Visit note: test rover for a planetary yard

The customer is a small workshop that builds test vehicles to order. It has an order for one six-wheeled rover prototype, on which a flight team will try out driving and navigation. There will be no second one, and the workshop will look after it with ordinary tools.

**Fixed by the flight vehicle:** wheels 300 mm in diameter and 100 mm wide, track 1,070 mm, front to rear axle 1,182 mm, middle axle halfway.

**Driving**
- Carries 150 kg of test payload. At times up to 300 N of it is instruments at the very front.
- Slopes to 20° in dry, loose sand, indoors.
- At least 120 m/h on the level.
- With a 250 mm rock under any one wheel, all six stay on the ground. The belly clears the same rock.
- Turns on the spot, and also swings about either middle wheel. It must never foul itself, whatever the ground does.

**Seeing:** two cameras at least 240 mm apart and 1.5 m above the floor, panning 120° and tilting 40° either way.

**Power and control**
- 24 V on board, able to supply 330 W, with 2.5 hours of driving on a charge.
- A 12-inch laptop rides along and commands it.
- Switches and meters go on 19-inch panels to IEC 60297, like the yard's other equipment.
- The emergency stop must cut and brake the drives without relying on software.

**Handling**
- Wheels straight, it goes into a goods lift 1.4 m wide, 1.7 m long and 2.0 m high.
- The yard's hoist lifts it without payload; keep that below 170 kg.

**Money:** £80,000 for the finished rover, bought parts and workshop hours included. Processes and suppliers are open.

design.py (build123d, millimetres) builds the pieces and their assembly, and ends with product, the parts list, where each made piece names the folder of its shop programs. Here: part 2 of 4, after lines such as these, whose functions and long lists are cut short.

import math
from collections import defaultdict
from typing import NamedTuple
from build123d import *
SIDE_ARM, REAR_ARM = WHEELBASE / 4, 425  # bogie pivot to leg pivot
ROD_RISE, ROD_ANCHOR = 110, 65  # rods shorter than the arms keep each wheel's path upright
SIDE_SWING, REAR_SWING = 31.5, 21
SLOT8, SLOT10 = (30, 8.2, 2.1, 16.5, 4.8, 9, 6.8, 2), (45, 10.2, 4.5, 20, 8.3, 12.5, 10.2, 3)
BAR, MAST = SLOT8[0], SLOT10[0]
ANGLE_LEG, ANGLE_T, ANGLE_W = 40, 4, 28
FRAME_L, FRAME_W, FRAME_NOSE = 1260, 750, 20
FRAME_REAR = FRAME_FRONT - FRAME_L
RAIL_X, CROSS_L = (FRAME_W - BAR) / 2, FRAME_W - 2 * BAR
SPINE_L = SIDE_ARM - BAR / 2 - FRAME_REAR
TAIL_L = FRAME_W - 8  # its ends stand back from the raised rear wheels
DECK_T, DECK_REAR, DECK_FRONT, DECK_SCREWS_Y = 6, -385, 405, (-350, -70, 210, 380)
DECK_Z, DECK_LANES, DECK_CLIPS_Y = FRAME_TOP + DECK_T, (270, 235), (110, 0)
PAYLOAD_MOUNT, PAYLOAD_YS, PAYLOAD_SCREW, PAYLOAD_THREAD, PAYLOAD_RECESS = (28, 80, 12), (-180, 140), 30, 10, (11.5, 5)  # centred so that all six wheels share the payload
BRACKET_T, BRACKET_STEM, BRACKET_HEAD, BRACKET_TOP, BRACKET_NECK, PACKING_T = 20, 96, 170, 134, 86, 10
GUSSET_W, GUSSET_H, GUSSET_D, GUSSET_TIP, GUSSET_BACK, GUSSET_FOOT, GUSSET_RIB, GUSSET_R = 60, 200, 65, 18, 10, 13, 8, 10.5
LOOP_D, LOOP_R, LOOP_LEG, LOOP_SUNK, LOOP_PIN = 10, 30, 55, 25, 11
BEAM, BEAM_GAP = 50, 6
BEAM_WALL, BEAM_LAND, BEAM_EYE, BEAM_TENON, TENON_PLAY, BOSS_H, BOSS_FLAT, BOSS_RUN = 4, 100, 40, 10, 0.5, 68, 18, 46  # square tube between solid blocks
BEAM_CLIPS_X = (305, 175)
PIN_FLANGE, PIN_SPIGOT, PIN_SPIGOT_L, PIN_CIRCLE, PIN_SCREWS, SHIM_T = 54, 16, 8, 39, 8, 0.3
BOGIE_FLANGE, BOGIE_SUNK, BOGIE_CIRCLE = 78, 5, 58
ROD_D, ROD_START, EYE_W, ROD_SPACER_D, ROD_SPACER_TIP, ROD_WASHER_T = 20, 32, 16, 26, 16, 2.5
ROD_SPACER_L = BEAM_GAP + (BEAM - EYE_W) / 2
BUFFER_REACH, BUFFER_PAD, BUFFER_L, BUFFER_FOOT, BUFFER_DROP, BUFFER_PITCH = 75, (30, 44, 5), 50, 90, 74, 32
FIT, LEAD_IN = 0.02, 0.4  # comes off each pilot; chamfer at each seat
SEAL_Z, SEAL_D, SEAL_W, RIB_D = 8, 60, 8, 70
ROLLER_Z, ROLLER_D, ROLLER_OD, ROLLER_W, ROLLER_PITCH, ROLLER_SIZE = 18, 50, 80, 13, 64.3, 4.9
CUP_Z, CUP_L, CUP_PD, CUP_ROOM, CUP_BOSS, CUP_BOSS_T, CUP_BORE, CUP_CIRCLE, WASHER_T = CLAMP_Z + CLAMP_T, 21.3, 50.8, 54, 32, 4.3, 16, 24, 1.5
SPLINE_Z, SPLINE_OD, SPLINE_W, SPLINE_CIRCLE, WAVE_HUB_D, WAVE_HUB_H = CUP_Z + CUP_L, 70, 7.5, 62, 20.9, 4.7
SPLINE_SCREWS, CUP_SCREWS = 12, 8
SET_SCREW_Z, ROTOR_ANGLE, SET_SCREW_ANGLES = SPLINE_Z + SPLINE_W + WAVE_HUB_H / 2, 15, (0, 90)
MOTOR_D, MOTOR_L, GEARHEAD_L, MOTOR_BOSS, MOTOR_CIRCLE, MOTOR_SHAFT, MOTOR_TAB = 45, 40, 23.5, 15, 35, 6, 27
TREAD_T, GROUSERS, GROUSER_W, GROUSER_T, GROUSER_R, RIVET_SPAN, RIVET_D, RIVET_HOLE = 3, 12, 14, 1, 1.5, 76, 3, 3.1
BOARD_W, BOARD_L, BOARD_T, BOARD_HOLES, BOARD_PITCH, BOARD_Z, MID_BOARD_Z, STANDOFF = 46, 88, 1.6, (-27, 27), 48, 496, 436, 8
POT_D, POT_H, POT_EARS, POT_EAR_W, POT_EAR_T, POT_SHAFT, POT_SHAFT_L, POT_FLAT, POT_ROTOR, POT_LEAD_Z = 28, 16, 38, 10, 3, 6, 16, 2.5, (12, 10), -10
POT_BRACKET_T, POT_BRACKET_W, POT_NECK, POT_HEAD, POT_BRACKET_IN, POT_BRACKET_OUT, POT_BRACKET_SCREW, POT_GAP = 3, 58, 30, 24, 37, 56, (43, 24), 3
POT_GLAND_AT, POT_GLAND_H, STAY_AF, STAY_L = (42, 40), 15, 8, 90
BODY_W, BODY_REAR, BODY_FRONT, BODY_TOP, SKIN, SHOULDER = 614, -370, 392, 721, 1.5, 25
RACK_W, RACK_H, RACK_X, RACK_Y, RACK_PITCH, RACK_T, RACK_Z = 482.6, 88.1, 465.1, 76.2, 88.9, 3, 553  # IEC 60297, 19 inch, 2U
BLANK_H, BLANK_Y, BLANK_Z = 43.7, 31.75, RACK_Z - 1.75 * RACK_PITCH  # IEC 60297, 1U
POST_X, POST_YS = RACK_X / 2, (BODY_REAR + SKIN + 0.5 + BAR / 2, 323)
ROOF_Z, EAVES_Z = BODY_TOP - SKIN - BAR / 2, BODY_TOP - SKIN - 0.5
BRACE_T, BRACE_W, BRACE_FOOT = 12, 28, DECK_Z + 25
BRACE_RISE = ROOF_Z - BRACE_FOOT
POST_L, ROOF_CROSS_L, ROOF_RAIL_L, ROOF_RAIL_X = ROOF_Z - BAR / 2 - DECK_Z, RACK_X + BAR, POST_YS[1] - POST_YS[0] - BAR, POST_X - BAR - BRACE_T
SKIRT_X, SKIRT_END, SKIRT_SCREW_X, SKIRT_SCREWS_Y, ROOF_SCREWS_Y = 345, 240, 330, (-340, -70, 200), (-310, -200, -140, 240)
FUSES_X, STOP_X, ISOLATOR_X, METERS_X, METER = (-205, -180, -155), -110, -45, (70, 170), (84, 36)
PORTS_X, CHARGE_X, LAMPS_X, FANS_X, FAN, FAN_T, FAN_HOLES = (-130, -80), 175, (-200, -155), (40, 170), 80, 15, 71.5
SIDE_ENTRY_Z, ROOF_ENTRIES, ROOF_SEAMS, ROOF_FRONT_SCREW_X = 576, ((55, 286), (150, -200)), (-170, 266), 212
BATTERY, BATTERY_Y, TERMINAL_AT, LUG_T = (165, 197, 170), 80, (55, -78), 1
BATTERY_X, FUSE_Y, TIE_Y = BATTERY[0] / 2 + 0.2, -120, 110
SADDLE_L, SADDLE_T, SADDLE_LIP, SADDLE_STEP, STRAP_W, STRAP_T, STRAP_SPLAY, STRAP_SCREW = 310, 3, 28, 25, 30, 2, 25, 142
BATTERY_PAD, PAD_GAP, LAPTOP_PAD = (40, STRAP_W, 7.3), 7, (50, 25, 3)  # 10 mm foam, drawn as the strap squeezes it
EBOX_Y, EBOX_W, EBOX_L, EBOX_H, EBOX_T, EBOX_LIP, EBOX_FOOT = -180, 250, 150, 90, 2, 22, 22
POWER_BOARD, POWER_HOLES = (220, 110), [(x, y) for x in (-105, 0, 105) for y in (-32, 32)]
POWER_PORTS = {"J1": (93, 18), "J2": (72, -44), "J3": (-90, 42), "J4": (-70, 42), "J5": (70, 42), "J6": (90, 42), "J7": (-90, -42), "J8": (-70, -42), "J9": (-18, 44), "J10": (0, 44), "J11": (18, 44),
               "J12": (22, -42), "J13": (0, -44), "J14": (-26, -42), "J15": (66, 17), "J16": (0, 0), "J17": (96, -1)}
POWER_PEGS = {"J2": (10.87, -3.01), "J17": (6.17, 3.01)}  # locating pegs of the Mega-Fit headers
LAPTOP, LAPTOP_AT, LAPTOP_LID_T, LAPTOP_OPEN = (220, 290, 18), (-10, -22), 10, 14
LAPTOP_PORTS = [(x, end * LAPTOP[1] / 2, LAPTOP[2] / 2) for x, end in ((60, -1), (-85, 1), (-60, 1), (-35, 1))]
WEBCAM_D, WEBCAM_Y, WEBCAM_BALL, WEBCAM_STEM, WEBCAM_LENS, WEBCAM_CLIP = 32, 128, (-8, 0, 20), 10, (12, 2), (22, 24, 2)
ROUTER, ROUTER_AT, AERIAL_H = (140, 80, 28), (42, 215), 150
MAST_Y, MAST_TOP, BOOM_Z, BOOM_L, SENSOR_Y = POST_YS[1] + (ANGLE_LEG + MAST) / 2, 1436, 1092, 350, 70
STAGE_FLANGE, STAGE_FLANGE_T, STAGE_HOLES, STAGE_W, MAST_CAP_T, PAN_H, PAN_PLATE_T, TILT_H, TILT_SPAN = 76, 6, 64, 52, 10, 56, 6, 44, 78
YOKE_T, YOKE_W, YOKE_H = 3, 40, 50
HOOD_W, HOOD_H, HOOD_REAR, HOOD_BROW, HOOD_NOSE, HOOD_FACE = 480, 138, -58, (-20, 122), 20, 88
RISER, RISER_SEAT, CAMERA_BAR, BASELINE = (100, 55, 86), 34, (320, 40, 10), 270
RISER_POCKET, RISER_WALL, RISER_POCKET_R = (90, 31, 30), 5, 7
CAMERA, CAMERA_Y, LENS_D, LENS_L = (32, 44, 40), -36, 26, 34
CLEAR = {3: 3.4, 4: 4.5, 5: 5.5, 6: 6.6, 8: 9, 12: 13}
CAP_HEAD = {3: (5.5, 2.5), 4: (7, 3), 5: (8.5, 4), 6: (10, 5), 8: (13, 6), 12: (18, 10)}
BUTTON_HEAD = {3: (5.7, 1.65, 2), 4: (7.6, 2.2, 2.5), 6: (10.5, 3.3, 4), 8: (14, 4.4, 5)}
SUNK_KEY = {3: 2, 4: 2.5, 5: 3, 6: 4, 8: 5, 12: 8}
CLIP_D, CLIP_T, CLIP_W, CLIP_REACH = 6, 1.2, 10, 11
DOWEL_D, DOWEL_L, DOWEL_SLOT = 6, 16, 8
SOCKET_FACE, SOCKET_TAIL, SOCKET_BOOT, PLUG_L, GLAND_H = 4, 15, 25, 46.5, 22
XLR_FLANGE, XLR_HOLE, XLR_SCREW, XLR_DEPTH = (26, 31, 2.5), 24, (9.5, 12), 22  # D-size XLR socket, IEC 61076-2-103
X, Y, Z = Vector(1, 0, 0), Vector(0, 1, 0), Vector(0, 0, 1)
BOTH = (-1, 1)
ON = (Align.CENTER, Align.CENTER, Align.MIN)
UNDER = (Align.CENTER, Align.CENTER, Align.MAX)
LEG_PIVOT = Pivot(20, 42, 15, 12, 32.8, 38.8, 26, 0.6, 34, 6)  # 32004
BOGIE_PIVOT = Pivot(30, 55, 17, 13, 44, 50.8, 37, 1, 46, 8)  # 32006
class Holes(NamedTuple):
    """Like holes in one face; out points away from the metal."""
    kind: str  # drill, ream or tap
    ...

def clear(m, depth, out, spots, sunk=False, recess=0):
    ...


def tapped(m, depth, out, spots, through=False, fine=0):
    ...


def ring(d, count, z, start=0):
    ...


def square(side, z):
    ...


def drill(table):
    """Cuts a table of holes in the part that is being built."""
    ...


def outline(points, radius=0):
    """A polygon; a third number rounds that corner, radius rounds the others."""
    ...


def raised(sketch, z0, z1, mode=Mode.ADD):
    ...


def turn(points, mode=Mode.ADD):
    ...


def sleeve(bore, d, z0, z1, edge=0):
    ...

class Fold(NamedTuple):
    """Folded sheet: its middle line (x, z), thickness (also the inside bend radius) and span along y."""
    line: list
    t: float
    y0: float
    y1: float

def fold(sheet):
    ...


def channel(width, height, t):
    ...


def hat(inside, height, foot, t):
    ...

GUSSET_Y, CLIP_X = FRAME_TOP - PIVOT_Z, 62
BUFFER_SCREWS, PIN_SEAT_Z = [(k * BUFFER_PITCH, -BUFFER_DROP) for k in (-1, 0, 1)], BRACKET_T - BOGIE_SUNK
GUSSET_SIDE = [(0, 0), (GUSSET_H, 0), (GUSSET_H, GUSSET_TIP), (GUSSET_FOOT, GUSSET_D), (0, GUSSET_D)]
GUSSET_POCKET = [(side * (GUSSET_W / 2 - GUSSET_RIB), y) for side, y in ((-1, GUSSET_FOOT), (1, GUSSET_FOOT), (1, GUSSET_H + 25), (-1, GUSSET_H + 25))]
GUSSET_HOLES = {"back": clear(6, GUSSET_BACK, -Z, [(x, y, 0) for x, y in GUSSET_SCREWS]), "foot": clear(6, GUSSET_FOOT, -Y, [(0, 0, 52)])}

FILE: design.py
def make_bracket_gusset():
    with BuildPart() as gusset:
        extrude(Plane.YZ * outline(GUSSET_SIDE), GUSSET_W / 2, both=True)
        raised(outline(GUSSET_POCKET, GUSSET_R), GUSSET_BACK, GUSSET_D, Mode.SUBTRACT)
        drill(GUSSET_HOLES)
    return gusset.part


LOOP_HOLES = {"pins": Holes("drill", 4.1, LOOP_D, Z, [(side * LOOP_R, LOOP_PIN, LOOP_D / 2) for side in BOTH])}


def make_lifting_loop():
    with BuildPart() as loop:
        with BuildLine() as path:
            Line((LOOP_R, 0), (LOOP_R, LOOP_LEG))
            CenterArc((0, LOOP_LEG), LOOP_R, 0, 180)
            Line((-LOOP_R, LOOP_LEG), (-LOOP_R, 0))
        with BuildSketch(Plane((LOOP_R, 0, 0), z_dir=Y)):
            Circle(LOOP_D / 2)
        sweep(path=path.wire())
        drill(LOOP_HOLES)
    return loop.part


# Each beam is a closed section: two square tubes, TIG-welded over the tenons of a middle block and two eyes, and bored as one.
TENON, TUBE_BORE = BEAM - 2 * BEAM_WALL - TENON_PLAY, BEAM - 2 * BEAM_WALL
BEAM_BLOCK_HOLES = {"spacer": clear(4, (BOSS_H - BOGIE_PIVOT.od) / 2 + 1, Y, [(0, BOSS_H / 2, BEAM / 2)])}
BEAM_EYE_HOLES = {"spacer": clear(4, (BEAM - LEG_PIVOT.od) / 2 + 1, Y, [(0, BEAM / 2, BEAM / 2)])}


def beam_block_plan():
    quarter = [(BEAM_LAND, BEAM / 2, 0), (BOSS_RUN, BEAM / 2, 20), (BOSS_FLAT, BOSS_H / 2, 20)]
    half = quarter + [(-x, y, r) for x, y, r in quarter[::-1]]
    return outline(half + [(-x, -y, r) for x, y, r in half])


def beam_eye_plan():
    with BuildSketch() as plan:
        Circle(BEAM / 2)
        Rectangle(BEAM_EYE, BEAM, align=(Align.MAX, Align.CENTER))
    return plan.sketch


def beam_block(plan, shoulders, pivot, holes):
    with BuildPart() as block:
        raised(plan, 0, BEAM)
        with Locations(*[(x, 0, BEAM / 2) for x in shoulders]):
            Box(2 * BEAM_TENON, TENON, TENON)
        Cylinder(pivot.seat / 2, BEAM, align=ON, mode=Mode.SUBTRACT)
        chamfer(block.edges().filter_by(GeomType.CIRCLE).filter_by(lambda e: abs(e.radius - pivot.seat / 2) < 0.01), LEAD_IN)
        drill(holes)
    return block.part


def make_beam_block():
    return beam_block(beam_block_plan(), (-BEAM_LAND, BEAM_LAND), BOGIE_PIVOT, BEAM_BLOCK_HOLES)


def make_beam_eye():
    return beam_block(beam_eye_plan(), (-BEAM_EYE,), LEG_PIVOT, BEAM_EYE_HOLES)


def beam_holes(arm):
    """The clips' threads also vent the tube while it is welded."""
    return {"clips": tapped(4, BEAM_WALL, Y, [(x, BEAM / 2, BEAM / 2) for x in BEAM_CLIPS_X if x < arm], True)}


def beam(arm):
    with BuildPart() as tube:
        with BuildSketch(Plane.YZ.offset(BEAM_LAND)), Locations((0, BEAM / 2)):
            Rectangle(BEAM, BEAM)
            Rectangle(TUBE_BORE, TUBE_BORE, mode=Mode.SUBTRACT)
        extrude(amount=arm - BEAM_EYE - BEAM_LAND)
        drill(beam_holes(arm))
    return tube.part


def make_side_beam():
    return beam(SIDE_ARM)


def make_rear_beam():
    return beam(REAR_ARM)


PIN_END, PIN_FACE = BEAM_GAP + BEAM, BEAM_GAP - 1
PIN_TIP = PIN_END - SHIM_T


def journal(pivot):
    return [(pivot.collar / 2, PIN_FACE), (pivot.collar / 2, BEAM_GAP), (pivot.d / 2, BEAM_GAP), (pivot.d / 2, PIN_TIP, 1), (0, PIN_TIP)]


PIN_SECTION = [(0, -PIN_SPIGOT_L), ((PIN_SPIGOT - FIT) / 2, -PIN_SPIGOT_L, 0.6), ((PIN_SPIGOT - FIT) / 2, 0), (PIN_FLANGE / 2, 0, 0.4), (PIN_FLANGE / 2, PIN_FACE, 0.4), *journal(LEG_PIVOT)]
BOGIE_PIN_SECTION = [(0, -BOGIE_SUNK), ((BOGIE_FLANGE - FIT) / 2, -BOGIE_SUNK, 0.6), ((BOGIE_FLANGE - FIT) / 2, PIN_FACE, 0.4), *journal(BOGIE_PIVOT)]
PIN_HOLES = {"flange": clear(5, PIN_FACE, Z, ring(PIN_CIRCLE, PIN_SCREWS, PIN_FACE, 22.5), sunk=True), "cap": tapped(8, 16, Z, [(0, 0, PIN_TIP)])}
BOGIE_PIN_HOLES = PIN_HOLES | {"flange": clear(6, PIN_FACE + BOGIE_SUNK, Z, ring(BOGIE_CIRCLE, PIN_SCREWS, PIN_FACE, 22.5), sunk=True)}
COLLAR_R = 0.8


def flanged_pin(section, pivot, holes):
    with BuildPart() as pin:
        turn(section)
        for d, z, r in ((pivot.d, BEAM_GAP, pivot.root), (pivot.collar, PIN_FACE, COLLAR_R)):
            fillet(pin.edges().filter_by(GeomType.CIRCLE).filter_by(lambda e: abs(e.radius - d / 2) + abs(e.arc_center.Z - z) < 0.01), r)
        drill(holes)
    return pin.part


def make_pivot_pin():
    """A rear leg's pin bears 220 N m when its wheel stalls: 280 MPa, and 630 in the root radius."""
    return flanged_pin(PIN_SECTION, LEG_PIVOT, PIN_HOLES)


def make_bogie_pin():
    """The rear bogie's pin bears 430 N m when both its wheels stall: 160 MPa, and 350 in the root radius."""
    return flanged_pin(BOGIE_PIN_SECTION, BOGIE_PIVOT, BOGIE_PIN_HOLES)


def spacer_section(pivot):
    return sleeve(pivot.spacer_bore, pivot.seat - 0.06, pivot.w, BEAM - pivot.w, 0.5)


def spacer_holes(pivot):
    return {"beam": tapped(4, (pivot.od - pivot.spacer_bore) / 2 + 1, Y, [(0, pivot.od / 2, BEAM / 2)], True)}


def cup_spacer(pivot):
    with BuildPart() as spacer:
        turn(spacer_section(pivot))
        drill(spacer_holes(pivot))
    return spacer.part


def make_bearing_spacer():
    return cup_spacer(LEG_PIVOT)


def make_bogie_spacer():
    return cup_spacer(BOGIE_PIVOT)


def cap_section(pivot):
    hole, sink, rim = CLEAR[8] / 2, 1.12 * 8, pivot.od / 2 - 1
    return [(hole, 0), (pivot.collar / 2, 0), (pivot.collar / 2, 1), (rim, 1), (rim, pivot.cap_t, 1.5), (sink, pivot.cap_t), (hole, pivot.cap_t - sink + hole)]


def end_cap(pivot):
    """Its screw is drawn fully tight on a shim at the pin's end; the shim is picked to give the bearings their preload."""
    with BuildPart() as cap:
        turn(cap_section(pivot))
    return cap.part


def make_pivot_cap():
    return end_cap(LEG_PIVOT)


def make_bogie_cap():
    return end_cap(BOGIE_PIVOT)


ROD_SPACER_SECTION = [(6.1, 0), (ROD_SPACER_D / 2, 0, 0.4), (ROD_SPACER_D / 2, ROD_SPACER_L / 2), (ROD_SPACER_TIP / 2, ROD_SPACER_L), (6.1, ROD_SPACER_L)]


def make_rod_spacer():
    with BuildPart() as spacer:
        turn(ROD_SPACER_SECTION)
    return spacer.part


BUFFER_HOLES = {"bracket": clear(12, BUFFER_L, Z, [(x, y, BUFFER_L) for x, y in BUFFER_SCREWS], recess=13)}


def pad_seat(swing, along=0, under=0):
    """A point of the slope on which a pad lies flat under the beam at its stop."""
    return tuple(Vector(BUFFER_REACH + along, -BEAM / 2 - BUFFER_PAD[2] - under).rotate(Axis.Z, -swing))[:2]


def buffer_plan(swing):
    end = BUFFER_PAD[0] / 2 + 1
    half = [(BRACKET_STEM / 2, -BUFFER_FOOT), pad_seat(swing, end, 10), pad_seat(swing, end), pad_seat(swing, -end)]
    return outline(half + [(-x, y) for x, y in half[::-1]])


def buffer(swing):
    """With one wheel hanging and 1,000 N on the other, a rear pad bears 5.3 kN: 4 MPa on its whole face."""
    with BuildPart() as block:
        raised(buffer_plan(swing), 0, BUFFER_L)
        drill(BUFFER_HOLES)
    return block.part


def make_side_buffer():
    return buffer(SIDE_SWING)


def make_rear_buffer():
    return buffer(REAR_SWING)


def make_buffer_pad():
    """Cut from sheet of 90 Shore A."""
    with BuildPart() as pad:
        Box(*BUFFER_PAD, align=ON)
    return pad.part


SHORT_ROD, LONG_ROD = (arm - ROD_ANCHOR - 2 * ROD_START for arm in (SIDE_ARM, REAR_ARM))


def end_taps(m, depth, length, ys=(0,)):
    return {"start": tapped(m, depth, -Z, [(0, y, 0) for y in ys]), "end": tapped(m, depth, Z, [(0, y, length) for y in ys])}


def rod_holes(length):
    return end_taps(12, 25, length)


def rod(length):
    with BuildPart() as part:
        Cylinder(ROD_D / 2, length, align=ON)
        drill(rod_holes(length))
    return part.part


def make_short_rod():
    return rod(SHORT_ROD)


def make_long_rod():
    return rod(LONG_ROD)


# ---------------------------------------------------------------- Frame, body and mast of slotted profile

class Rail(NamedTuple):
    """A length of profile along z; two cells stand one above the other in y."""
    slot: tuple
    cells: int
    length: float
    holes: dict


def profile(slot, cells):
    size, opening, lip, room, straight, depth, core, corner = slot
    half = [(size / 2, opening / 2), (size / 2 - lip, opening / 2), (size / 2 - lip, room / 2), (size / 2 - straight, room / 2), (size / 2 - depth, room / 2 - depth + straight)]
    groove = outline(half + [(x, -y) for x, y in half[::-1]])
    with BuildSketch() as section:
        RectangleRounded(size, cells * size, corner)
        for y, angles in [(0, (0, 90, 180, 270))] if cells == 1 else [(size / 2, (0, 90, 180)), (-size / 2, (0, 180, 270))]:
            with Locations((0, y)):
                Circle(core / 2, mode=Mode.SUBTRACT)
                for angle in angles:
                    add(groove, rotation=angle, mode=Mode.SUBTRACT)
        if cells == 2:
            void = [(size / 2 - lip, 4.7), (9.3, 4.7), (5, 9)]
            void += [(-x, y) for x, y in void[::-1]]
            add(outline(void + [(-x, -y) for x, y in void]), mode=Mode.SUBTRACT)
        if slot == SLOT10:
            with GridLocations(33, 33, 2, 2):
                RectangleRounded(7, 7, 1, mode=Mode.SUBTRACT)
    return section.sketch


def rail(spec):
    with BuildPart() as part:
        extrude(profile(spec.slot, spec.cells), spec.length, dir=Z)
        drill(spec.holes)
    return part.part


def cross_holes(zs, ys=(0,), out=X, recess=SLOT8[5]):
    """For screws into the core of a rail that butts on the far side; in a recess, their heads sit on the slot's floor."""
    return clear(8, BAR, out, [out * BAR / 2 + Vector(0, y, z) for z in zs for y in ys], recess=recess)


CORES, CORE_DEPTH, MAST_L = (-BAR / 2, BAR / 2), 22, MAST_TOP - DECK_Z
SIDE_RAIL = Rail(SLOT8, 2, FRAME_L, {"start": end_taps(8, CORE_DEPTH, FRAME_L, CORES)["start"], "cross": cross_holes([FRAME_L - BAR / 2], CORES),
                                     "bracket": cross_holes([SIDE_ARM - FRAME_REAR], CORES, recess=0)})
FRONT_RAIL = Rail(SLOT8, 2, CROSS_L, end_taps(8, CORE_DEPTH, CROSS_L, CORES))
BOGIE_RAIL = Rail(SLOT8, 2, CROSS_L, {**FRONT_RAIL.holes, "cross": cross_holes([CROSS_L / 2], CORES)})
TAIL_RAIL = Rail(SLOT8, 2, TAIL_L, {"cross": cross_holes([TAIL_L / 2 + side * RAIL_X for side in BOTH], CORES), "bracket": cross_holes([TAIL_L / 2], CORES, recess=0)})
SPINE_RAIL = Rail(SLOT8, 2, SPINE_L, end_taps(8, CORE_DEPTH, SPINE_L, CORES))
BODY_POST = Rail(SLOT8, 1, POST_L, end_taps(8, CORE_DEPTH, POST_L))
ROOF_RAIL = Rail(SLOT8, 1, ROOF_RAIL_L, end_taps(8, CORE_DEPTH, ROOF_RAIL_L))
ROOF_CROSS_RAIL = Rail(SLOT8, 1, ROOF_CROSS_L, {name: cross_holes([ROOF_CROSS_L / 2 - x, ROOF_CROSS_L / 2 + x], out=out) for name, x, out in (("posts", POST_X, Y), ("cross", ROOF_RAIL_X, X))})
MAST_RAIL = Rail(SLOT10, 1, MAST_L, {**end_taps(12, 28, MAST_L), "boom": clear(12, MAST, Y, [(0, MAST / 2, BOOM_Z - DECK_Z)], recess=SLOT10[5])})
BOOM_RAIL = Rail(SLOT10, 1, BOOM_L, {"start": end_taps(12, 20, BOOM_L)["start"]})


def make_side_rail():
    return rail(SIDE_RAIL)


def make_front_rail():
    return rail(FRONT_RAIL)


def make_bogie_rail():
    return rail(BOGIE_RAIL)


def make_tail_rail():
    return rail(TAIL_RAIL)


def make_spine_rail():
    return rail(SPINE_RAIL)


def make_body_post():
    return rail(BODY_POST)


def make_roof_rail():
    return rail(ROOF_RAIL)


def make_roof_cross_rail():
    return rail(ROOF_CROSS_RAIL)


def make_mast():
    return rail(MAST_RAIL)


def make_mast_boom():
    return rail(BOOM_RAIL)


ANGLE_HOLES = {"flat": clear(6, ANGLE_T, Y, [(ANGLE_LEG / 2, ANGLE_T, 0)]), "wall": clear(6, ANGLE_T, X, [(ANGLE_T, ANGLE_LEG / 2, 0)])}


def make_angle_bracket():
    with BuildPart() as angle:
        raised(outline([(0, 0), (ANGLE_LEG, 0), (ANGLE_LEG, ANGLE_T), (ANGLE_T, ANGLE_T), (ANGLE_T, ANGLE_LEG), (0, ANGLE_LEG)]), -ANGLE_W / 2, ANGLE_W / 2)
        drill(ANGLE_HOLES)
    return angle.part


BRACE_L = math.hypot(BRACE_RISE, BRACE_RISE)
BRACE_HOLES = {"ends": clear(6, BRACE_T, Z, [(end * BRACE_L / 2, 0, BRACE_T) for end in BOTH])}


def make_body_brace():
    # A flat bar from the rear post to the roof rail
    with BuildPart() as brace:
        with BuildSketch():
            SlotCenterToCenter(BRACE_L, BRACE_W)
        extrude(amount=BRACE_T)
        drill(BRACE_HOLES)
    return brace.part


POSTS = [(side * POST_X, y) for y in POST_YS for side in BOTH]
DECK_CLIPS = [(side * x, y) for side in BOTH for x in DECK_LANES for y in DECK_CLIPS_Y]
EBOX_SCREWS = [(a * (EBOX_W / 2 + EBOX_FOOT - 8), b * (EBOX_L / 2 - 20)) for a in BOTH for b in BOTH]
STRAP_SCREWS = [(side * BATTERY_X, end * STRAP_SCREW) for side in BOTH for end in BOTH]
PAYLOAD_SCREWS_Y = [y + end * PAYLOAD_SCREW for y in PAYLOAD_YS for end in BOTH]
DECK_HOLES = {"rails": clear(6, DECK_T, Z, [(side * RAIL_X, y, DECK_T) for side in BOTH for y in DECK_SCREWS_Y]),
              "posts": clear(8, DECK_T, -Z, [(x, y, 0) for x, y in POSTS]), "mast": clear(12, DECK_T, -Z, [(0, MAST_Y, 0)]),
              "payload": clear(6, DECK_T, Z, [(side * RAIL_X, y, DECK_T) for side in BOTH for y in PAYLOAD_SCREWS_Y]),
              "saddle": tapped(6, DECK_T, Z, [(x, BATTERY_Y + y + k * SADDLE_STEP, DECK_T) for x, y in STRAP_SCREWS for k in (-1, 0, 1)], True),  # the rows trim the centre of mass
              "board": tapped(3, DECK_T, Z, [(x, y + EBOX_Y, DECK_T) for x, y in POWER_HOLES], True),
              "cover": tapped(4, DECK_T, Z, [(x, y + EBOX_Y, DECK_T) for x, y in EBOX_SCREWS], True),
              "shell": tapped(4, DECK_T, Z, [(side * SKIRT_SCREW_X, y, DECK_T) for side in BOTH for y in SKIRT_SCREWS_Y], True),
              "clips": tapped(4, DECK_T, Z, [(x + math.copysign(CLIP_REACH, x), y, DECK_T) for x, y in DECK_CLIPS], True)}


def make_deck():
    with BuildPart() as deck:
        with BuildSketch():
            with Locations((0, (DECK_FRONT + DECK_REAR) / 2)):
                RectangleRounded(FRAME_W - 2, DECK_FRONT - DECK_REAR, 5)
            with Locations(*[(side * FRAME_W / 2, SIDE_ARM) for side in BOTH]):
                RectangleRounded(2 * GUSSET_D + 4, BRACKET_STEM + 4, 3, mode=Mode.SUBTRACT)
        extrude(amount=DECK_T)
        drill(DECK_HOLES)
    return deck.part


PAYLOAD_HOLES = {"rail": clear(6, PAYLOAD_MOUNT[2], Z, [(0, end * PAYLOAD_SCREW, PAYLOAD_MOUNT[2]) for end in BOTH])._replace(recess=PAYLOAD_RECESS),
                 "payload": tapped(8, PAYLOAD_MOUNT[2], Z, [(0, end * PAYLOAD_THREAD, PAYLOAD_MOUNT[2]) for end in BOTH], True)}


def make_payload_mount():
    """Four stand over the side rails beside the body; ballast slabs or an instrument bridge bolt flat to them, over the sunk heads."""
    with BuildPart() as mount:
        Box(*PAYLOAD_MOUNT, align=ON)
        fillet(mount.edges().filter_by(Axis.Z), 4)
        drill(PAYLOAD_HOLES)
    return mount.part


SADDLE_FLOOR, STRAP_TOP = BATTERY_X + BATTERY[0] / 2, BATTERY[1] / 2 + STRAP_T
SADDLE = Fold(channel(2 * SADDLE_FLOOR + 4 * SADDLE_T, SADDLE_LIP, SADDLE_T), SADDLE_T, -SADDLE_L / 2, SADDLE_L / 2)
STRAP_HALF = [(STRAP_TOP, BATTERY[2] + PAD_GAP + STRAP_T / 2), (STRAP_TOP + STRAP_SPLAY, STRAP_T / 2), (SADDLE_L / 2, STRAP_T / 2)]
STRAP = Fold([(-x, z) for x, z in STRAP_HALF[::-1]] + STRAP_HALF, STRAP_T, -STRAP_W / 2, STRAP_W / 2)
TRAY = Fold(channel(EBOX_L, EBOX_LIP, EBOX_T), EBOX_T, 0.5 - EBOX_W / 2, EBOX_W / 2 - 0.5)
EBOX_COVER = Fold(hat(EBOX_W, EBOX_H, EBOX_FOOT, EBOX_T), EBOX_T, -EBOX_L / 2, EBOX_L / 2)


def make_battery_saddle():
    with BuildPart() as saddle:
        fold(SADDLE)
        with GridLocations(2 * SADDLE_FLOOR + 2 * SADDLE_T, SADDLE_L, 2, 2):  # the lips end with the batteries
            Box(4 * SADDLE_T, SADDLE_L - BATTERY[1], SADDLE_LIP, align=ON, mode=Mode.SUBTRACT)
        with Locations(*STRAP_SCREWS):
            Hole(CLEAR[6] / 2)
    return saddle.part


def make_battery_strap():
    """One over each battery, between its terminals; strap and screws lie under the hatch."""
    with BuildPart() as strap:
        fold(STRAP)
        with GridLocations(2 * STRAP_SCREW, 0, 2, 1):
            Hole(CLEAR[6] / 2)
    return strap.part


def make_electronics_tray():
    with BuildPart() as tray:
        fold(TRAY)
        with Locations(*[(y, x) for x, y in POWER_HOLES]):
            Hole(CLEAR[3] / 2)
    return tray.part


def make_electronics_cover():
    with BuildPart() as cover:
        fold(EBOX_COVER)
        with Locations(*EBOX_SCREWS):
            Hole(CLEAR[4] / 2)
    return cover.part


def make_power_board():
    with BuildPart() as board:
        Box(*POWER_BOARD, BOARD_T, align=ON)
        with Locations(*POWER_HOLES):
            Hole(1.6)
        for ref, (x, y) in POWER_PEGS.items():
            with Locations(POWER_PORTS[ref]), Locations((-x, y), (x, y)):
                Hole(1.5)
    return board.part


WALL_X = (BODY_W - SKIN) / 2
SIDE_COVER = Fold([(SKIRT_X, DECK_Z + SKIN / 2), (WALL_X, DECK_Z + SKIN / 2), (WALL_X, EAVES_Z - SHOULDER - 0.5), (WALL_X - SHOULDER, EAVES_Z - 0.5)], SKIN, BODY_REAR + SKIN, BODY_FRONT - SKIN)
ROOF_SCREWS = [(side * ROOF_RAIL_X, y) for side in BOTH for y in ROOF_SCREWS_Y]
GROMMET_HOLE, GROMMET_BORE = 20, 15


def make_right_cover():
    with BuildPart() as cover:
        fold(SIDE_COVER)
        with Locations((0, SKIRT_END, DECK_Z)):  # clears the bogie's gusset
            Box(SKIRT_X, BODY_FRONT, 2 * SKIN, align=Align.MIN, mode=Mode.SUBTRACT)
        drill({"deck": clear(4, SKIN, Z, [(SKIRT_SCREW_X, y, DECK_Z + SKIN) for y in SKIRT_SCREWS_Y]),
               "cables": Holes("drill", GROMMET_HOLE, SKIN, X, [(BODY_W / 2, SIDE_ARM + end * CLIP_X, SIDE_ENTRY_Z) for end in BOTH])})
    return cover.part


def make_left_cover():
    return mirror(make_right_cover(), Plane.YZ)


def end_wall(opening=()):
    half = [(BODY_W / 2, DECK_Z + 0.5), (BODY_W / 2, EAVES_Z - SHOULDER), (BODY_W / 2 - SHOULDER, EAVES_Z)]
    half = [*opening, *half]
    with BuildPart() as wall:
        raised(outline(half + [(-x, z) for x, z in half[::-1]]), 0, SKIN)
    return wall.part


def make_front_cover():
    return end_wall()


def make_rear_surround():
    return end_wall([(RACK_W / 2 + 2, RACK_Z + 1.5 * RACK_PITCH + 1.5), (RACK_W / 2 + 2, DECK_Z + 0.5)])


def roof_sheet(y0, y1):
    half = BODY_W / 2 - SHOULDER + 1
    return outline([(-half, y0), (half, y0), (half, y1), (-half, y1)], 2)


def make_roof_cover():
    """A hatch over the batteries and the main fuse; no cable passes through it."""
    with BuildPart() as cover:
        raised(roof_sheet(ROOF_SEAMS[0] + 0.5, ROOF_SEAMS[1] - 0.5), 0, SKIN)
        with Locations(*[(x, y) for x, y in ROOF_SCREWS if y > ROOF_SEAMS[0]]):
            Hole(CLEAR[6] / 2)
    return cover.part


def make_roof_rear():
    with BuildPart() as cover:
        raised(roof_sheet(BODY_REAR, ROOF_SEAMS[0] - 0.5), 0, SKIN)
        with Locations(*[(x, y) for x, y in ROOF_SCREWS if y < ROOF_SEAMS[0]]):
            Hole(CLEAR[6] / 2)
        with Locations(ROOF_ENTRIES[1]):
            Hole(GROMMET_HOLE / 2)
    return cover.part


def make_roof_front():
    with BuildPart() as cover:
        raised(roof_sheet(ROOF_SEAMS[1] + 0.5, BODY_FRONT), 0, SKIN)
        with BuildSketch(), Locations((0, MAST_Y + MAST / 2)):
            RectangleRounded(MAST + 2, 2 * MAST + 2, 2)
        extrude(amount=SKIN, mode=Mode.SUBTRACT)
        with Locations((0, POST_YS[1])), GridLocations(ROOF_FRONT_SCREW_X, 0, 3, 1):
            Hole(CLEAR[6] / 2)
        with Locations(ROOF_ENTRIES[0]):
            Hole(GROMMET_HOLE / 2)
    return cover.part


def rack_panel(high=RACK_H, rows=RACK_Y):
    """A 19 inch panel to IEC 60297."""
    with BuildSketch() as panel:
        RectangleRounded(RACK_W, high, 1)
        with GridLocations(RACK_X, rows, 2, 2):
            SlotOverall(10, 6.8, mode=Mode.SUBTRACT)
    return panel.sketch


METER_BODY, METER_SCREW = (62, 28), 37
SWITCH_PANEL_HOLES = {"meters": tapped(3, RACK_T, Z, [(x + side * METER_SCREW, 0, RACK_T) for x in METERS_X for side in BOTH], True)}
XLR_SCREWS = [(-side * XLR_SCREW[0], side * XLR_SCREW[1]) for side in BOTH]
SOCKET_PANEL_HOLES = {"charger": tapped(3, RACK_T, Z, [(CHARGE_X + x, y, RACK_T) for x, y in XLR_SCREWS], True)}
FAN_PANEL_HOLES = {"fans": clear(4, RACK_T, Z, [(x + dx, dy, z) for x in FANS_X for dx, dy, z in square(FAN_HOLES, RACK_T)])}


def make_switch_panel():
    with BuildPart() as panel:
        raised(rack_panel(), 0, RACK_T)
        for xs, d in ((FUSES_X, 12.3), ([STOP_X], 16.3), ([ISOLATOR_X], 22.3)):
            with Locations(*[(x, 0) for x in xs]):
                Hole(d / 2)
        with Locations(*[(x, 0) for x in METERS_X]):
            Box(METER_BODY[0] + 1, METER_BODY[1] + 1, RACK_T, align=ON, mode=Mode.SUBTRACT)
        drill(SWITCH_PANEL_HOLES)
    return panel.part


def make_socket_panel():
    with BuildPart() as panel:
        raised(rack_panel(), 0, RACK_T)
        with Locations(*[(x, 0) for x in PORTS_X]):
            Hole(16.3 / 2)
        with Locations((CHARGE_X, 0)):
            Hole(XLR_HOLE / 2)
        drill(SOCKET_PANEL_HOLES)
        with BuildSketch():  # the fans' air leaves here
            with Locations((50, 0)), GridLocations(10, 0, 8, 1):
                SlotOverall(44, 5, rotation=90)
        extrude(amount=RACK_T, mode=Mode.SUBTRACT)
    return panel.part


def make_blank_panel():
    with BuildPart() as panel:
        raised(rack_panel(BLANK_H, BLANK_Y), 0, RACK_T)
    return panel.part


def make_fan_panel():
    with BuildPart() as panel:
        raised(rack_panel(), 0, RACK_T)
        for xs, d in ((LAMPS_X, 22.3), (FANS_X, FAN - 6)):
            with Locations(*[(x, 0) for x in xs]):
                Hole(d / 2)
        drill(FAN_PANEL_HOLES)
    return panel.part


# ---------------------------------------------------------------- Camera head

PAN_CIRCLE, TILT_CIRCLE, RISER_SCREW_X, CAMERA_SCREW = 32, 24, 18, (9, 8)
MAST_CAP_HOLES = {"mast": clear(12, MAST_CAP_T, Z, [(0, 0, MAST_CAP_T)], sunk=True), "stage": tapped(4, MAST_CAP_T, Z, square(STAGE_HOLES, MAST_CAP_T), True)}
PAN_PLATE_HOLES = {"pan": clear(4, PAN_PLATE_T, Z, ring(PAN_CIRCLE, 4, PAN_PLATE_T), sunk=True), "stage": tapped(4, PAN_PLATE_T, Z, square(STAGE_HOLES, PAN_PLATE_T), True)}


def make_mast_cap():
    with BuildPart() as cap:
        Box(STAGE_FLANGE, STAGE_FLANGE, MAST_CAP_T, align=ON)
        fillet(cap.edges().filter_by(Axis.Z), 5)
        drill(MAST_CAP_HOLES)
    return cap.part


def make_pan_plate():
    with BuildPart() as plate:
        Box(STAGE_FLANGE, STAGE_FLANGE, PAN_PLATE_T, align=ON)
        fillet(plate.edges().filter_by(Axis.Z), 5)
        drill(PAN_PLATE_HOLES)
    return plate.part


YOKE = Fold([(x, YOKE_H - z) for x, z in channel(TILT_SPAN + 2 * YOKE_T, YOKE_H + YOKE_W / 2, YOKE_T)], YOKE_T, -YOKE_W / 2, YOKE_W / 2)
RISER_Y = -10


def make_tilt_yoke():
    with BuildPart() as yoke:
        fold(YOKE)
        fillet(yoke.edges().filter_by(Axis.X).group_by(Axis.Z)[0], YOKE_W / 2 - 1)
        drill({"stage": clear(4, TILT_SPAN + 2 * YOKE_T, X, [(TILT_SPAN / 2 + YOKE_T, y, z) for y, z, _ in ring(TILT_CIRCLE, 3, 0, 90)]),
               "riser": clear(6, YOKE_T, Z, [(side * RISER_SCREW_X, RISER_Y, YOKE_H) for side in BOTH])})
    return yoke.part

HOOD = Fold([(HOOD_REAR, HOOD_H), HOOD_BROW, (HOOD_NOSE, HOOD_FACE), (HOOD_NOSE, SKIN / 2), (HOOD_REAR, SKIN / 2)], SKIN, SKIN - HOOD_W / 2, HOOD_W / 2 - SKIN)
LENS_Z = SKIN + RISER_SEAT + CAMERA_BAR[2] + CAMERA[2] / 2


def make_camera_hood():
    """Floor, face, and a roof that rises in two facets to a point at the open rear."""
    with BuildPart() as hood:
        fold(HOOD)
        drill({"lenses": Holes("drill", LENS_D + 4, 2 * SKIN, X, [(HOOD_NOSE + SKIN, side * BASELINE / 2, LENS_Z) for side in BOTH]),
               "riser": clear(6, SKIN, -Z, [(RISER_Y, side * RISER_SCREW_X, 0) for side in BOTH])})
    return hood.part


def make_hood_end():
    with BuildPart() as end:
        with BuildSketch():
            add(outline(HOOD.line, 1.5 * SKIN))
            offset(amount=SKIN / 2)
        extrude(amount=SKIN)
    return end.part


RISER_HOLES = {"yoke": clear(6, RISER_SEAT, -Z, [(side * RISER_SCREW_X, RISER_Y, 0) for side in BOTH])}
CAMERA_BAR_HOLES = {"yoke": tapped(6, CAMERA_BAR[2], -Z, RISER_HOLES["yoke"].spots, True),
                    "cameras": clear(4, CAMERA_BAR[2], -Z, [(a * BASELINE / 2 + b * CAMERA_SCREW[0], CAMERA_Y + CAMERA_SCREW[1], 0) for a in BOTH for b in BOTH])}
BEHIND = (Align.CENTER, Align.MAX, Align.MIN)


def riser_pocket():
    with BuildSketch() as pocket:
        with Locations((0, RISER_WALL + RISER_POCKET[1] / 2 - RISER[1])):
            RectangleRounded(*RISER_POCKET[:2], RISER_POCKET_R)
    return pocket.sketch


def make_camera_riser():
    """The bar lies on its seat and is squared by its back, which rises between the cameras to their height."""
    with BuildPart() as riser:
        Box(*RISER, align=BEHIND)
        with Locations((0, 0, RISER_SEAT)):
            Box(*CAMERA_BAR[:2], RISER[2], align=BEHIND, mode=Mode.SUBTRACT)
        raised(riser_pocket(), 0, RISER_POCKET[2], Mode.SUBTRACT)
        drill(RISER_HOLES)
    return riser.part


def make_camera_bar():
    with BuildPart() as bar:
        Box(*CAMERA_BAR, align=BEHIND)
        drill(CAMERA_BAR_HOLES)
    return bar.part


# ---------------------------------------------------------------- Bought parts

def hexagon(flats, z0, z1, mode=Mode.ADD):
    with BuildSketch() as sketch:
        RegularPolygon(flats / 2, 6, major_radius=False)
    raised(sketch.sketch, z0, z1, mode)


def make_cap_screw(m, length):
    head, key = CAP_HEAD[m]
    with BuildPart() as screw:
        turn([(0, -length), (m / 2, -length), (m / 2, 0), (head / 2, 0), (head / 2, m), (0, m)])
        hexagon(key, m / 2, m, Mode.SUBTRACT)
    return screw.part


def make_button_screw(m, length):
    head, high, key = BUTTON_HEAD[m]
    with BuildPart() as screw:
        turn([(0, -length), (m / 2, -length), (m / 2, 0), (head / 2, 0), (head / 2, 0.2 * high), (0.38 * head, 0.7 * high), (0.62 * key, high), (0, high)])
        hexagon(key, 0.35 * high, high, Mode.SUBTRACT)
    return screw.part


def make_sunk_screw(m, length):
    with BuildPart() as screw:
        turn([(0, -length), (m / 2, -length), (m / 2, -0.62 * m), (1.12 * m, 0), (0, 0)])
        hexagon(SUNK_KEY[m], -0.44 * m, 0, Mode.SUBTRACT)
    return screw.part


def make_set_screw():
    with BuildPart() as screw:
        Cylinder(1.5, 6, align=UNDER)
        hexagon(1.5, -2, 0, Mode.SUBTRACT)
    return screw.part


def make_blind_rivet(grip):
    r = RIVET_D / 2
    with BuildPart() as rivet:
        turn([(0, -grip - 2.6), (r, -grip - 2.6, 0.4), (r, -grip - 1.6), (2.2, -grip - 0.8), (2.2, -grip), (r, -grip), (r, 0), (3.1, 0), (3.1, 0.3), (1.5, 1), (0, 1)])
    return rivet.part


def make_dowel(d, length):
    with BuildPart() as dowel:
        turn([(0, 0), (d / 2, 0, d / 10), (d / 2, length, d / 10), (0, length)])
    return dowel.part


def make_diamond_pin():
    """Its free half is relieved along x, toward the round dowel, to lands 1.2 wide: the two holes' distance may stray by 0.065 each way."""
    rhombus = outline([(2.1, 0), (0, 4.1), (-2.1, 0), (0, -4.1)])
    with BuildPart() as pin:
        add(make_dowel(DOWEL_D, DOWEL_L))
        with BuildSketch(Plane.XY.offset(DOWEL_L / 2)):
            Circle(DOWEL_D)
            add(rhombus, mode=Mode.SUBTRACT)
        extrude(amount=DOWEL_L, mode=Mode.SUBTRACT)
    return pin.part


def make_nut(m, flats, high):
    with BuildPart() as nut:
        hexagon(flats, 0, high)
        Hole(m / 2)
    return nut.part


def make_hammer_nut(length, width, thick, bevel, neck):
    with BuildPart() as nut:
        Box(width, length, thick, align=UNDER)
        chamfer(nut.edges().filter_by(Axis.X).group_by(Axis.Z)[0], bevel)
        Box(width, width, neck, align=ON)
        Hole(3)
    return nut.part


def make_pillar(m, flats, length, thread_l):
    with BuildPart() as pillar:
        hexagon(flats, 0, length)
        Cylinder(m / 2, thread_l, align=UNDER)
        with Locations((0, 0, length)):
            Cylinder(m / 2, thread_l, align=UNDER, mode=Mode.SUBTRACT)
    return pillar.part


def make_ring(bore, d, z0, z1, edge=0):
    with BuildPart() as part:
        turn(sleeve(bore, d, z0, z1, edge))
    return part.part


def make_roller_outer_ring():
    p, h, c = ROLLER_PITCH / 2 + 0.25, 0.707 * ROLLER_SIZE, ROLLER_W / 2
    with BuildPart() as part:
        turn([(p, 0), (ROLLER_OD / 2, 0, 0.65), (ROLLER_OD / 2, ROLLER_W, 0.65), (p, ROLLER_W), (p, c + h), (p + h, c), (p, c - h)])
    return part.part


def make_roller_inner_ring():
    # The row of crossed rollers is drawn as one ridge
    p, h, c = ROLLER_PITCH / 2 - 0.25, 0.707 * ROLLER_SIZE, ROLLER_W / 2
    with BuildPart() as part:
        turn([(ROLLER_D / 2, 0, 0.65), (p, 0), (p, c - h - 0.25), (p + h + 0.25, c), (p, c + h + 0.25), (p, ROLLER_W), (ROLLER_D / 2, ROLLER_W, 0.65)])
    return part.part


def make_taper_cup(p):
    with BuildPart() as cup:
        turn([(p.race_large / 2, p.w - p.race_w), (p.od / 2, p.w - p.race_w, 0.3), (p.od / 2, p.w, p.root), (p.race_small / 2, p.w)])
    return cup.part


def make_taper_cone(p):
    # Cone, rollers and the lip seal that runs on the cup's face are drawn as one
    lip, rib, seal = p.w - p.race_w - 0.04, p.race_small / 2 - 0.4, p.od / 2 - 0.6
    with BuildPart() as cone:
        turn([(p.d / 2, 0, p.root), (rib, 0), (rib, 1), (seal, 1), (seal, lip), (p.race_large / 2, lip), (p.race_small / 2, lip + p.race_w), (p.d / 2, lip + p.race_w, 0.3)])
    return cone.part


def make_shaft_seal():
    # Drawn as fitted; when free, its lip and rim stand proud of the shaft and the seat
    r, rim = SEAL_D / 2, ROLLER_OD / 2
    with BuildPart() as seal:
        turn([(rim, 0, 0.7), (rim, SEAL_W, 0.7), (rim - 2.8, SEAL_W), (rim - 2.8, 2.2), (r + 2.6, 2.2), (r + 2.9, 7), (r + 1.8, 7.6), (r, 5.8), (r + 1.6, 2.2), (r + 1.8, 0)])
    return seal.part


def make_circular_spline():
    with BuildPart() as spline:
        turn([(0.501 * CUP_PD, 0), (SPLINE_OD / 2, 0, 0.7), (SPLINE_OD / 2, SPLINE_W, 0.7), (0.501 * CUP_PD, SPLINE_W)])
        with PolarLocations(SPLINE_CIRCLE / 2, SPLINE_SCREWS):
            Hole(1.75)
    return spline.part


def make_flexspline():
    r, t, b, top = 0.4965 * CUP_PD, 0.6, CUP_BOSS / 2, CUP_L + SPLINE_W
    with BuildPart() as cup:
        turn([(CUP_BORE / 2, 0), (b, 0), (b, t / 2), (r - 4 * t, t / 2), (r - t / 2, 4 * t), (r - t / 2, CUP_L - t), (r, CUP_L), (r, top), (r - 1.5 * t, top),
              (r - 1.5 * t, 4.5 * t), (r - 4.5 * t, 1.5 * t), (b, 1.5 * t), (b, CUP_BOSS_T), (CUP_BORE / 2, CUP_BOSS_T)])
        with PolarLocations(CUP_CIRCLE / 2, CUP_SCREWS):
            Hole(CLEAR[5] / 2)
    return cup.part


def make_wave_generator():
    with BuildPart() as plug:
        turn([(MOTOR_SHAFT / 2, 0), (0.475 * CUP_PD, 0), (0.475 * CUP_PD, SPLINE_W - 0.3), (WAVE_HUB_D / 2, SPLINE_W - 0.3), (WAVE_HUB_D / 2, SPLINE_W + WAVE_HUB_H), (MOTOR_SHAFT / 2, SPLINE_W + WAVE_HUB_H)])
        turn(sleeve(0.77 * CUP_PD, 0.87 * CUP_PD, SPLINE_W - 2, SPLINE_W), Mode.SUBTRACT)  # between the races of its thin bearing
        with Locations(*[Plane((0, 0, SET_SCREW_Z - SPLINE_Z), z_dir=way) for way in (X, Y)]):
            Cylinder(1.5, WAVE_HUB_D / 2, align=ON, mode=Mode.SUBTRACT)
    return plug.part


MOTOR_HOLES = {"face": tapped(3, 6, -Z, ring(MOTOR_CIRCLE, 3, 0, 90), True)}
TAB_Z = GEARHEAD_L + 1.6


def make_gear_motor():
    """Gearhead, Hall board with its tab, and the flat motor behind."""
    with BuildPart() as motor:
        turn([(0, 10), (MOTOR_SHAFT / 2 + 0.03, 10), (MOTOR_SHAFT / 2 + 0.03, -2), (MOTOR_BOSS / 2 - 0.01, -2, 0.3), (MOTOR_BOSS / 2 - 0.01, 0), (MOTOR_D / 2, 0), (MOTOR_D / 2, TAB_Z),
              (MOTOR_D / 2 - 1.1, TAB_Z), (MOTOR_D / 2 - 1.1, MOTOR_L, 1.5), (0, MOTOR_L)])
        with Locations((0, -MOTOR_TAB + 3, GEARHEAD_L)):
            Box(18, 14, TAB_Z - GEARHEAD_L, align=ON)
        drill(MOTOR_HOLES)
    return motor.part


def make_gear_motor_shaft():
    with BuildPart() as shaft:
        turn([(0, -15), (MOTOR_SHAFT / 2, -15, 0.4), (MOTOR_SHAFT / 2, 9.9), (0, 9.9)])
        with Locations((MOTOR_SHAFT / 2, 0, -3)):
            Box(1, MOTOR_SHAFT, 12, align=UNDER, mode=Mode.SUBTRACT)
    return shaft.part


def make_rod_end():
    with BuildPart() as eye:
        Cylinder(16, 12, rotation=(90, 0, 0))
        chamfer(eye.edges().filter_by(GeomType.CIRCLE), 1.2)
        turn([(0, -54), (6, -54, 1.2), (6, -21), (5.8, -13), (0, -13)])
        Sphere(11.15, rotation=(90, 0, 0), mode=Mode.SUBTRACT)
    return eye.part


def make_rod_end_ball():
    with BuildPart() as ball:
        Sphere(11.11, rotation=(90, 0, 0))
        Box(24, EYE_W, 24, mode=Mode.INTERSECT)
        Cylinder(6, EYE_W, rotation=(90, 0, 0), mode=Mode.SUBTRACT)
    return ball.part


def make_gland():
    with BuildPart() as gland:
        hexagon(15, 0, 3.5)
        turn([(0, -8), (6, -8), (6, 5.5), (8.35, 5.5), (8.35, 16), (6, GLAND_H), (0, GLAND_H)])
        Hole(3.25)
    return gland.part


def make_small_gland():
    with BuildPart() as gland:
        hexagon(11, 0, 3)
        turn([(0, -6), (4, -6), (4, 5), (5.5, 5), (5.5, 12), (4, POT_GLAND_H), (0, POT_GLAND_H)])
        Hole(2.1)
    return gland.part


def make_potentiometer():
    with BuildPart() as case:
        Cylinder(POT_D / 2, POT_H, align=UNDER)
        chamfer(case.edges().group_by(Axis.Z)[0], 1)
        with BuildSketch():
            SlotCenterToCenter(POT_EARS, POT_EAR_W, rotation=90)
            with GridLocations(0, POT_EARS, 1, 2):
                Circle(CLEAR[3] / 2, mode=Mode.SUBTRACT)
        extrude(amount=-POT_EAR_T)
        Cylinder(POT_ROTOR[0] / 2 + 0.03, POT_ROTOR[1], align=UNDER, mode=Mode.SUBTRACT)
    return case.part


def make_potentiometer_shaft():
    """With the flat pointing outboard the wiper stands at mid-track, so the dead band lies 75 degrees beyond each stop."""
    r, rotor = (POT_SHAFT - FIT) / 2, POT_ROTOR[0] / 2
    with BuildPart() as shaft:
        turn([(0, -POT_ROTOR[1]), (rotor, -POT_ROTOR[1]), (rotor, -1), (r, -1), (r, POT_SHAFT_L, 0.5), (0, POT_SHAFT_L)])
        with Locations((POT_FLAT, 0, POT_BRACKET_T + POT_GAP)):
            Box(1, POT_SHAFT, POT_SHAFT_L, align=(Align.MIN, Align.CENTER, Align.MIN), mode=Mode.SUBTRACT)
    return shaft.part


def make_socket():
    with BuildPart() as socket:
        turn([(0, -SOCKET_TAIL), (8, -SOCKET_TAIL), (8, 0), (10, 0), (10, SOCKET_FACE, 0.6), (6, SOCKET_FACE), (6, -5), (0, -5)])
    return socket.part


def make_upright_socket():
    """Sold with its cable, potted and moulded over at the back."""
    with BuildPart() as socket:
        add(make_socket())
        turn([(0, -SOCKET_BOOT), (4.5, -SOCKET_BOOT), (6.5, -SOCKET_TAIL - 4), (6.5, -SOCKET_TAIL), (0, -SOCKET_TAIL)])
    return socket.part


XLR_PINS = {"1": (4, 0), "2": (-4, 0), "3": (0, -4)}


def make_charge_socket():
    with BuildPart() as socket:
        Box(*XLR_FLANGE, align=ON)
        fillet(socket.edges().filter_by(Axis.Z), 3.5)
        Cylinder(XLR_HOLE / 2 - 0.2, XLR_DEPTH, align=UNDER)
        turn(sleeve(15.8, 19.4, -12, XLR_FLANGE[2]), Mode.SUBTRACT)
        drill({"contacts": Holes("drill", 2.5, 12, Z, [(*spot, XLR_FLANGE[2]) for spot in XLR_PINS.values()]),
               "panel": clear(3, XLR_FLANGE[2], Z, [(*spot, XLR_FLANGE[2]) for spot in XLR_SCREWS])})
    return socket.part


def make_plug():
    with BuildPart() as plug:
        turn([(0, -8.5), (6, -8.5), (6, 0), (10, 0), (10, 10), (8.5, 11), (9.5, 14), (9.5, 34), (7.5, 36), (7.5, PLUG_L, 2), (0, PLUG_L)])
    return plug.part


def make_grommet():
    r = GROMMET_HOLE / 2
    with BuildPart() as grommet:
        turn([(GROMMET_BORE / 2, -SKIN - 2), (r + 1.5, -SKIN - 2, 1.4), (r + 1.5, -SKIN), (r, -SKIN), (r, 0), (r + 2.5, 0), (r + 2.5, 2, 1), (GROMMET_BORE / 2, 2)])
    return grommet.part


def make_cable_clip():
    r = CLIP_D / 2 + CLIP_T
    with BuildPart() as clip:
        with BuildSketch(Plane.XZ):
            Rectangle(CLIP_REACH + 5, 2 * CLIP_T, align=(Align.MIN, Align.MIN))
            with Locations((0, r)):
                Circle(r)
                Circle(CLIP_D / 2, mode=Mode.SUBTRACT)
        extrude(amount=CLIP_W / 2, both=True)
        with Locations((CLIP_REACH, 0)):
            Hole(2.2)
    return clip.part


def make_tie_mount():
    with BuildPart() as mount:
        Box(28, 28, 2, align=ON)
        Box(8, 12, 6, align=ON)
        with Locations((0, 0, 2)):
            Box(8, 6, 2.2, align=ON, mode=Mode.SUBTRACT)
    return mount.part


BATTERY_HOLES = {"terminals": tapped(6, 10, Z, [(side * TERMINAL_AT[0], TERMINAL_AT[1], BATTERY[2] + 3) for side in BOTH], True)}


def make_battery():
    with BuildPart() as battery:
        Box(*BATTERY, align=ON)
        chamfer(battery.edges().group_by(Axis.Z)[-1], 3)
        with Locations(*BATTERY_HOLES["terminals"].spots):
            Cylinder(8, 3, align=UNDER)
        drill(BATTERY_HOLES)
    return battery.part


def make_pad(size):
    with BuildPart() as pad:
        Box(*size, align=ON)
    return pad.part


MAIN_FUSE = (60, 24, 20)


def make_main_fuse():
    with BuildPart() as holder:
        Box(*MAIN_FUSE, align=ON)
        chamfer(holder.edges().group_by(Axis.Z)[-1], 2)
    return holder.part


PANEL_DEPTH = 36


def make_fuse_holder():
    with BuildPart() as holder:
        turn([(0, -PANEL_DEPTH), (5.5, -PANEL_DEPTH), (5.5, -12), (6, -12), (6, 0), (8.5, 0), (8.5, 3), (7, 3), (7, 12, 1), (0, 12)])
    return holder.part


def make_stop_button():
    with BuildPart() as button:
        turn([(0, -PANEL_DEPTH), (7.5, -PANEL_DEPTH), (7.5, -12), (8, -12), (8, 0), (10, 0), (10, 5), (7, 5), (7, 13), (15, 17), (15, 23), (10, 26), (0, 27)])
    return button.part


def make_isolator():
    with BuildPart() as switch:
        turn([(0, -PANEL_DEPTH), (10.5, -PANEL_DEPTH), (10.5, -12), (11, -12), (11, 0), (17, 0), (17, 8, 2), (0, 8)])
        Box(8, 30, 24, align=ON)
    return switch.part


def make_lamp():
    with BuildPart() as lamp:
        turn([(0, -PANEL_DEPTH), (10.5, -PANEL_DEPTH), (10.5, -12), (11, -12), (11, 0), (14.5, 0), (14.5, 7), (10, 11), (0, 12)])
    return lamp.part


def make_meter():
    with BuildPart() as meter:
        Box(*METER, 3, align=ON)
        Box(*METER_BODY, PANEL_DEPTH, align=UNDER)
        with Locations((0, 0, 3)):
            Box(METER_BODY[0] - 4, METER_BODY[1] - 4, 0.6, align=UNDER, mode=Mode.SUBTRACT)
        with GridLocations(2 * METER_SCREW, 0, 2, 1):
            Hole(CLEAR[3] / 2)
    return meter.part


def make_fan():
    # Frame, rotor and finger guard as one piece
    with BuildPart() as fan:
        with BuildSketch():
            RectangleRounded(FAN, FAN, 4)
            Circle(FAN / 2 - 2, mode=Mode.SUBTRACT)
            Circle(15)
            with GridLocations(FAN_HOLES, FAN_HOLES, 2, 2):
                Circle(CLEAR[4] / 2, mode=Mode.SUBTRACT)
        extrude(amount=FAN_T)
        with BuildSketch(Plane.XY.offset(FAN_T)):
            for r in (31, 23):
                Circle(r + 0.8)
                Circle(r - 0.8, mode=Mode.SUBTRACT)
            Rectangle(FAN - 2, 2)
            Rectangle(2, FAN - 2)
        extrude(amount=-2)
        with Locations((0, 0, 6)), PolarLocations(24, 7):
            Box(22, 16, 1, rotation=(30, 0, 0))
    return fan.part


def make_laptop_base():
    with BuildPart() as base:
        Box(*LAPTOP, align=ON)
        fillet(base.edges().filter_by(Axis.Z), 8)
        with Locations((-25, 0, LAPTOP[2])):  # keyboard well
            Box(105, 260, 1, align=UNDER, mode=Mode.SUBTRACT)
        with Locations(*LAPTOP_PORTS):  # USB-A
            Box(12.5, 24, 5.1, mode=Mode.SUBTRACT)
    return base.part


def make_laptop_lid():
    with BuildPart() as lid:
        Box(*LAPTOP[:2], LAPTOP_LID_T, align=(Align.MIN, Align.CENTER, Align.MIN))
        fillet(lid.edges().filter_by(Axis.Z), 8)
    return lid.part


def make_webcam():
    """A ball on a sprung clip; its origin is on the top edge of the laptop's lid."""
    reach, width, t = WEBCAM_CLIP
    with BuildPart() as webcam:
        with Locations((t, 0, t)):
            Box(reach + t, width, LAPTOP_LID_T + 2 * t, align=(Align.MAX, Align.CENTER, Align.MAX))
        Box(reach, width, LAPTOP_LID_T, align=(Align.MAX, Align.CENTER, Align.MAX), mode=Mode.SUBTRACT)
        with Locations(WEBCAM_BALL):
            Sphere(WEBCAM_D / 2, rotation=(0, 0, 90))
            Cylinder(WEBCAM_STEM / 2, WEBCAM_BALL[2], align=UNDER)
        drill({"lens": Holes("drill", *WEBCAM_LENS, X, [Vector(WEBCAM_BALL) + X * WEBCAM_D / 2])})
    return webcam.part


def make_router():
    with BuildPart() as router:
        Box(*ROUTER, align=ON)
        fillet(router.edges().filter_by(Axis.Z), 10)
        with Locations((0, 22, ROUTER[2])), GridLocations(48, 0, 3, 1):
            Cone(4.5, 3, AERIAL_H, align=ON)
        drill({"supply": Holes("drill", 5.6, 9.5, X, [(ROUTER[0] / 2, 0, ROUTER[2] / 2)])})
    return router.part


SENSOR, SENSOR_SCREW = (40, 40, 52), 28


def make_inertial_unit():
    with BuildPart() as unit:
        Box(SENSOR[0], 2 * SENSOR_SCREW + 16, ANGLE_T, align=ON)
        Box(*SENSOR, align=ON)
        chamfer(unit.edges().group_by(Axis.Z)[-1], 4)
        with GridLocations(0, 2 * SENSOR_SCREW, 1, 2):
            Hole(CLEAR[6] / 2)
        drill({"M8 socket": Holes("drill", 8, 7, Y, [(0, SENSOR[1] / 2, SENSOR[2] / 2)])})
    return unit.part


STAGE_MOTOR_D, STAGE_MOTOR_END, STAGE_MOTOR_Z = 36, 60, 26
PAN_OUTPUT_HOLES = {"plate": tapped(4, 7, Z, ring(PAN_CIRCLE, 4, PAN_H), True)}
TILT_OUTPUT_HOLES = {side: tapped(4, 6, X * side, [(side * TILT_SPAN / 2, y, z) for y, z, _ in ring(TILT_CIRCLE, 3, 0, 90)], True) for side in BOTH}


def stage_case(high, motor_way):
    Box(STAGE_FLANGE, STAGE_FLANGE, STAGE_FLANGE_T, align=ON)
    fillet(edges().filter_by(Axis.Z), 5)
    drill({"flange": clear(4, STAGE_FLANGE_T, Z, square(STAGE_HOLES, STAGE_FLANGE_T))})
    Box(STAGE_W, STAGE_W, high, align=ON)
    with Locations(Plane((0, 0, STAGE_MOTOR_Z), z_dir=motor_way)):
        Cylinder(STAGE_MOTOR_D / 2, STAGE_MOTOR_END, align=ON)
    drill({"M8 socket": Holes("drill", 8, 7, motor_way, [motor_way * STAGE_MOTOR_END + Z * STAGE_MOTOR_Z])})


def make_pan_actuator():
    with BuildPart() as case:
        stage_case(PAN_H - 6, X)
        with Locations((0, 0, PAN_H)):
            Cylinder(22.05, 10, align=UNDER, mode=Mode.SUBTRACT)
    return case.part


def make_pan_output():
    with BuildPart() as output:
        turn([(0, PAN_H - 10), (22, PAN_H - 10), (22, PAN_H, 0.5), (0, PAN_H)])
        drill(PAN_OUTPUT_HOLES)
    return output.part


def make_tilt_actuator():
    with BuildPart() as case:
        stage_case(TILT_H + 22, -Y)
        fillet(case.edges().filter_by(Axis.X).group_by(Axis.Z)[-1], 16)
        with Locations((0, 0, TILT_H)):
            Cylinder(6.05, STAGE_W, rotation=(0, 90, 0), mode=Mode.SUBTRACT)
    return case.part


def make_tilt_output():
    with BuildPart() as output:
        Cylinder(18, TILT_SPAN, rotation=(0, 90, 0))
        Box(STAGE_W + 0.4, 40, 40, mode=Mode.SUBTRACT)
        Cylinder(6, TILT_SPAN, rotation=(0, 90, 0))
        drill(TILT_OUTPUT_HOLES)
    return output.part


CAMERA_HOLES = {"bar": tapped(4, 8, -Z, [(side * CAMERA_SCREW[0], CAMERA_SCREW[1], 0) for side in BOTH], True)}
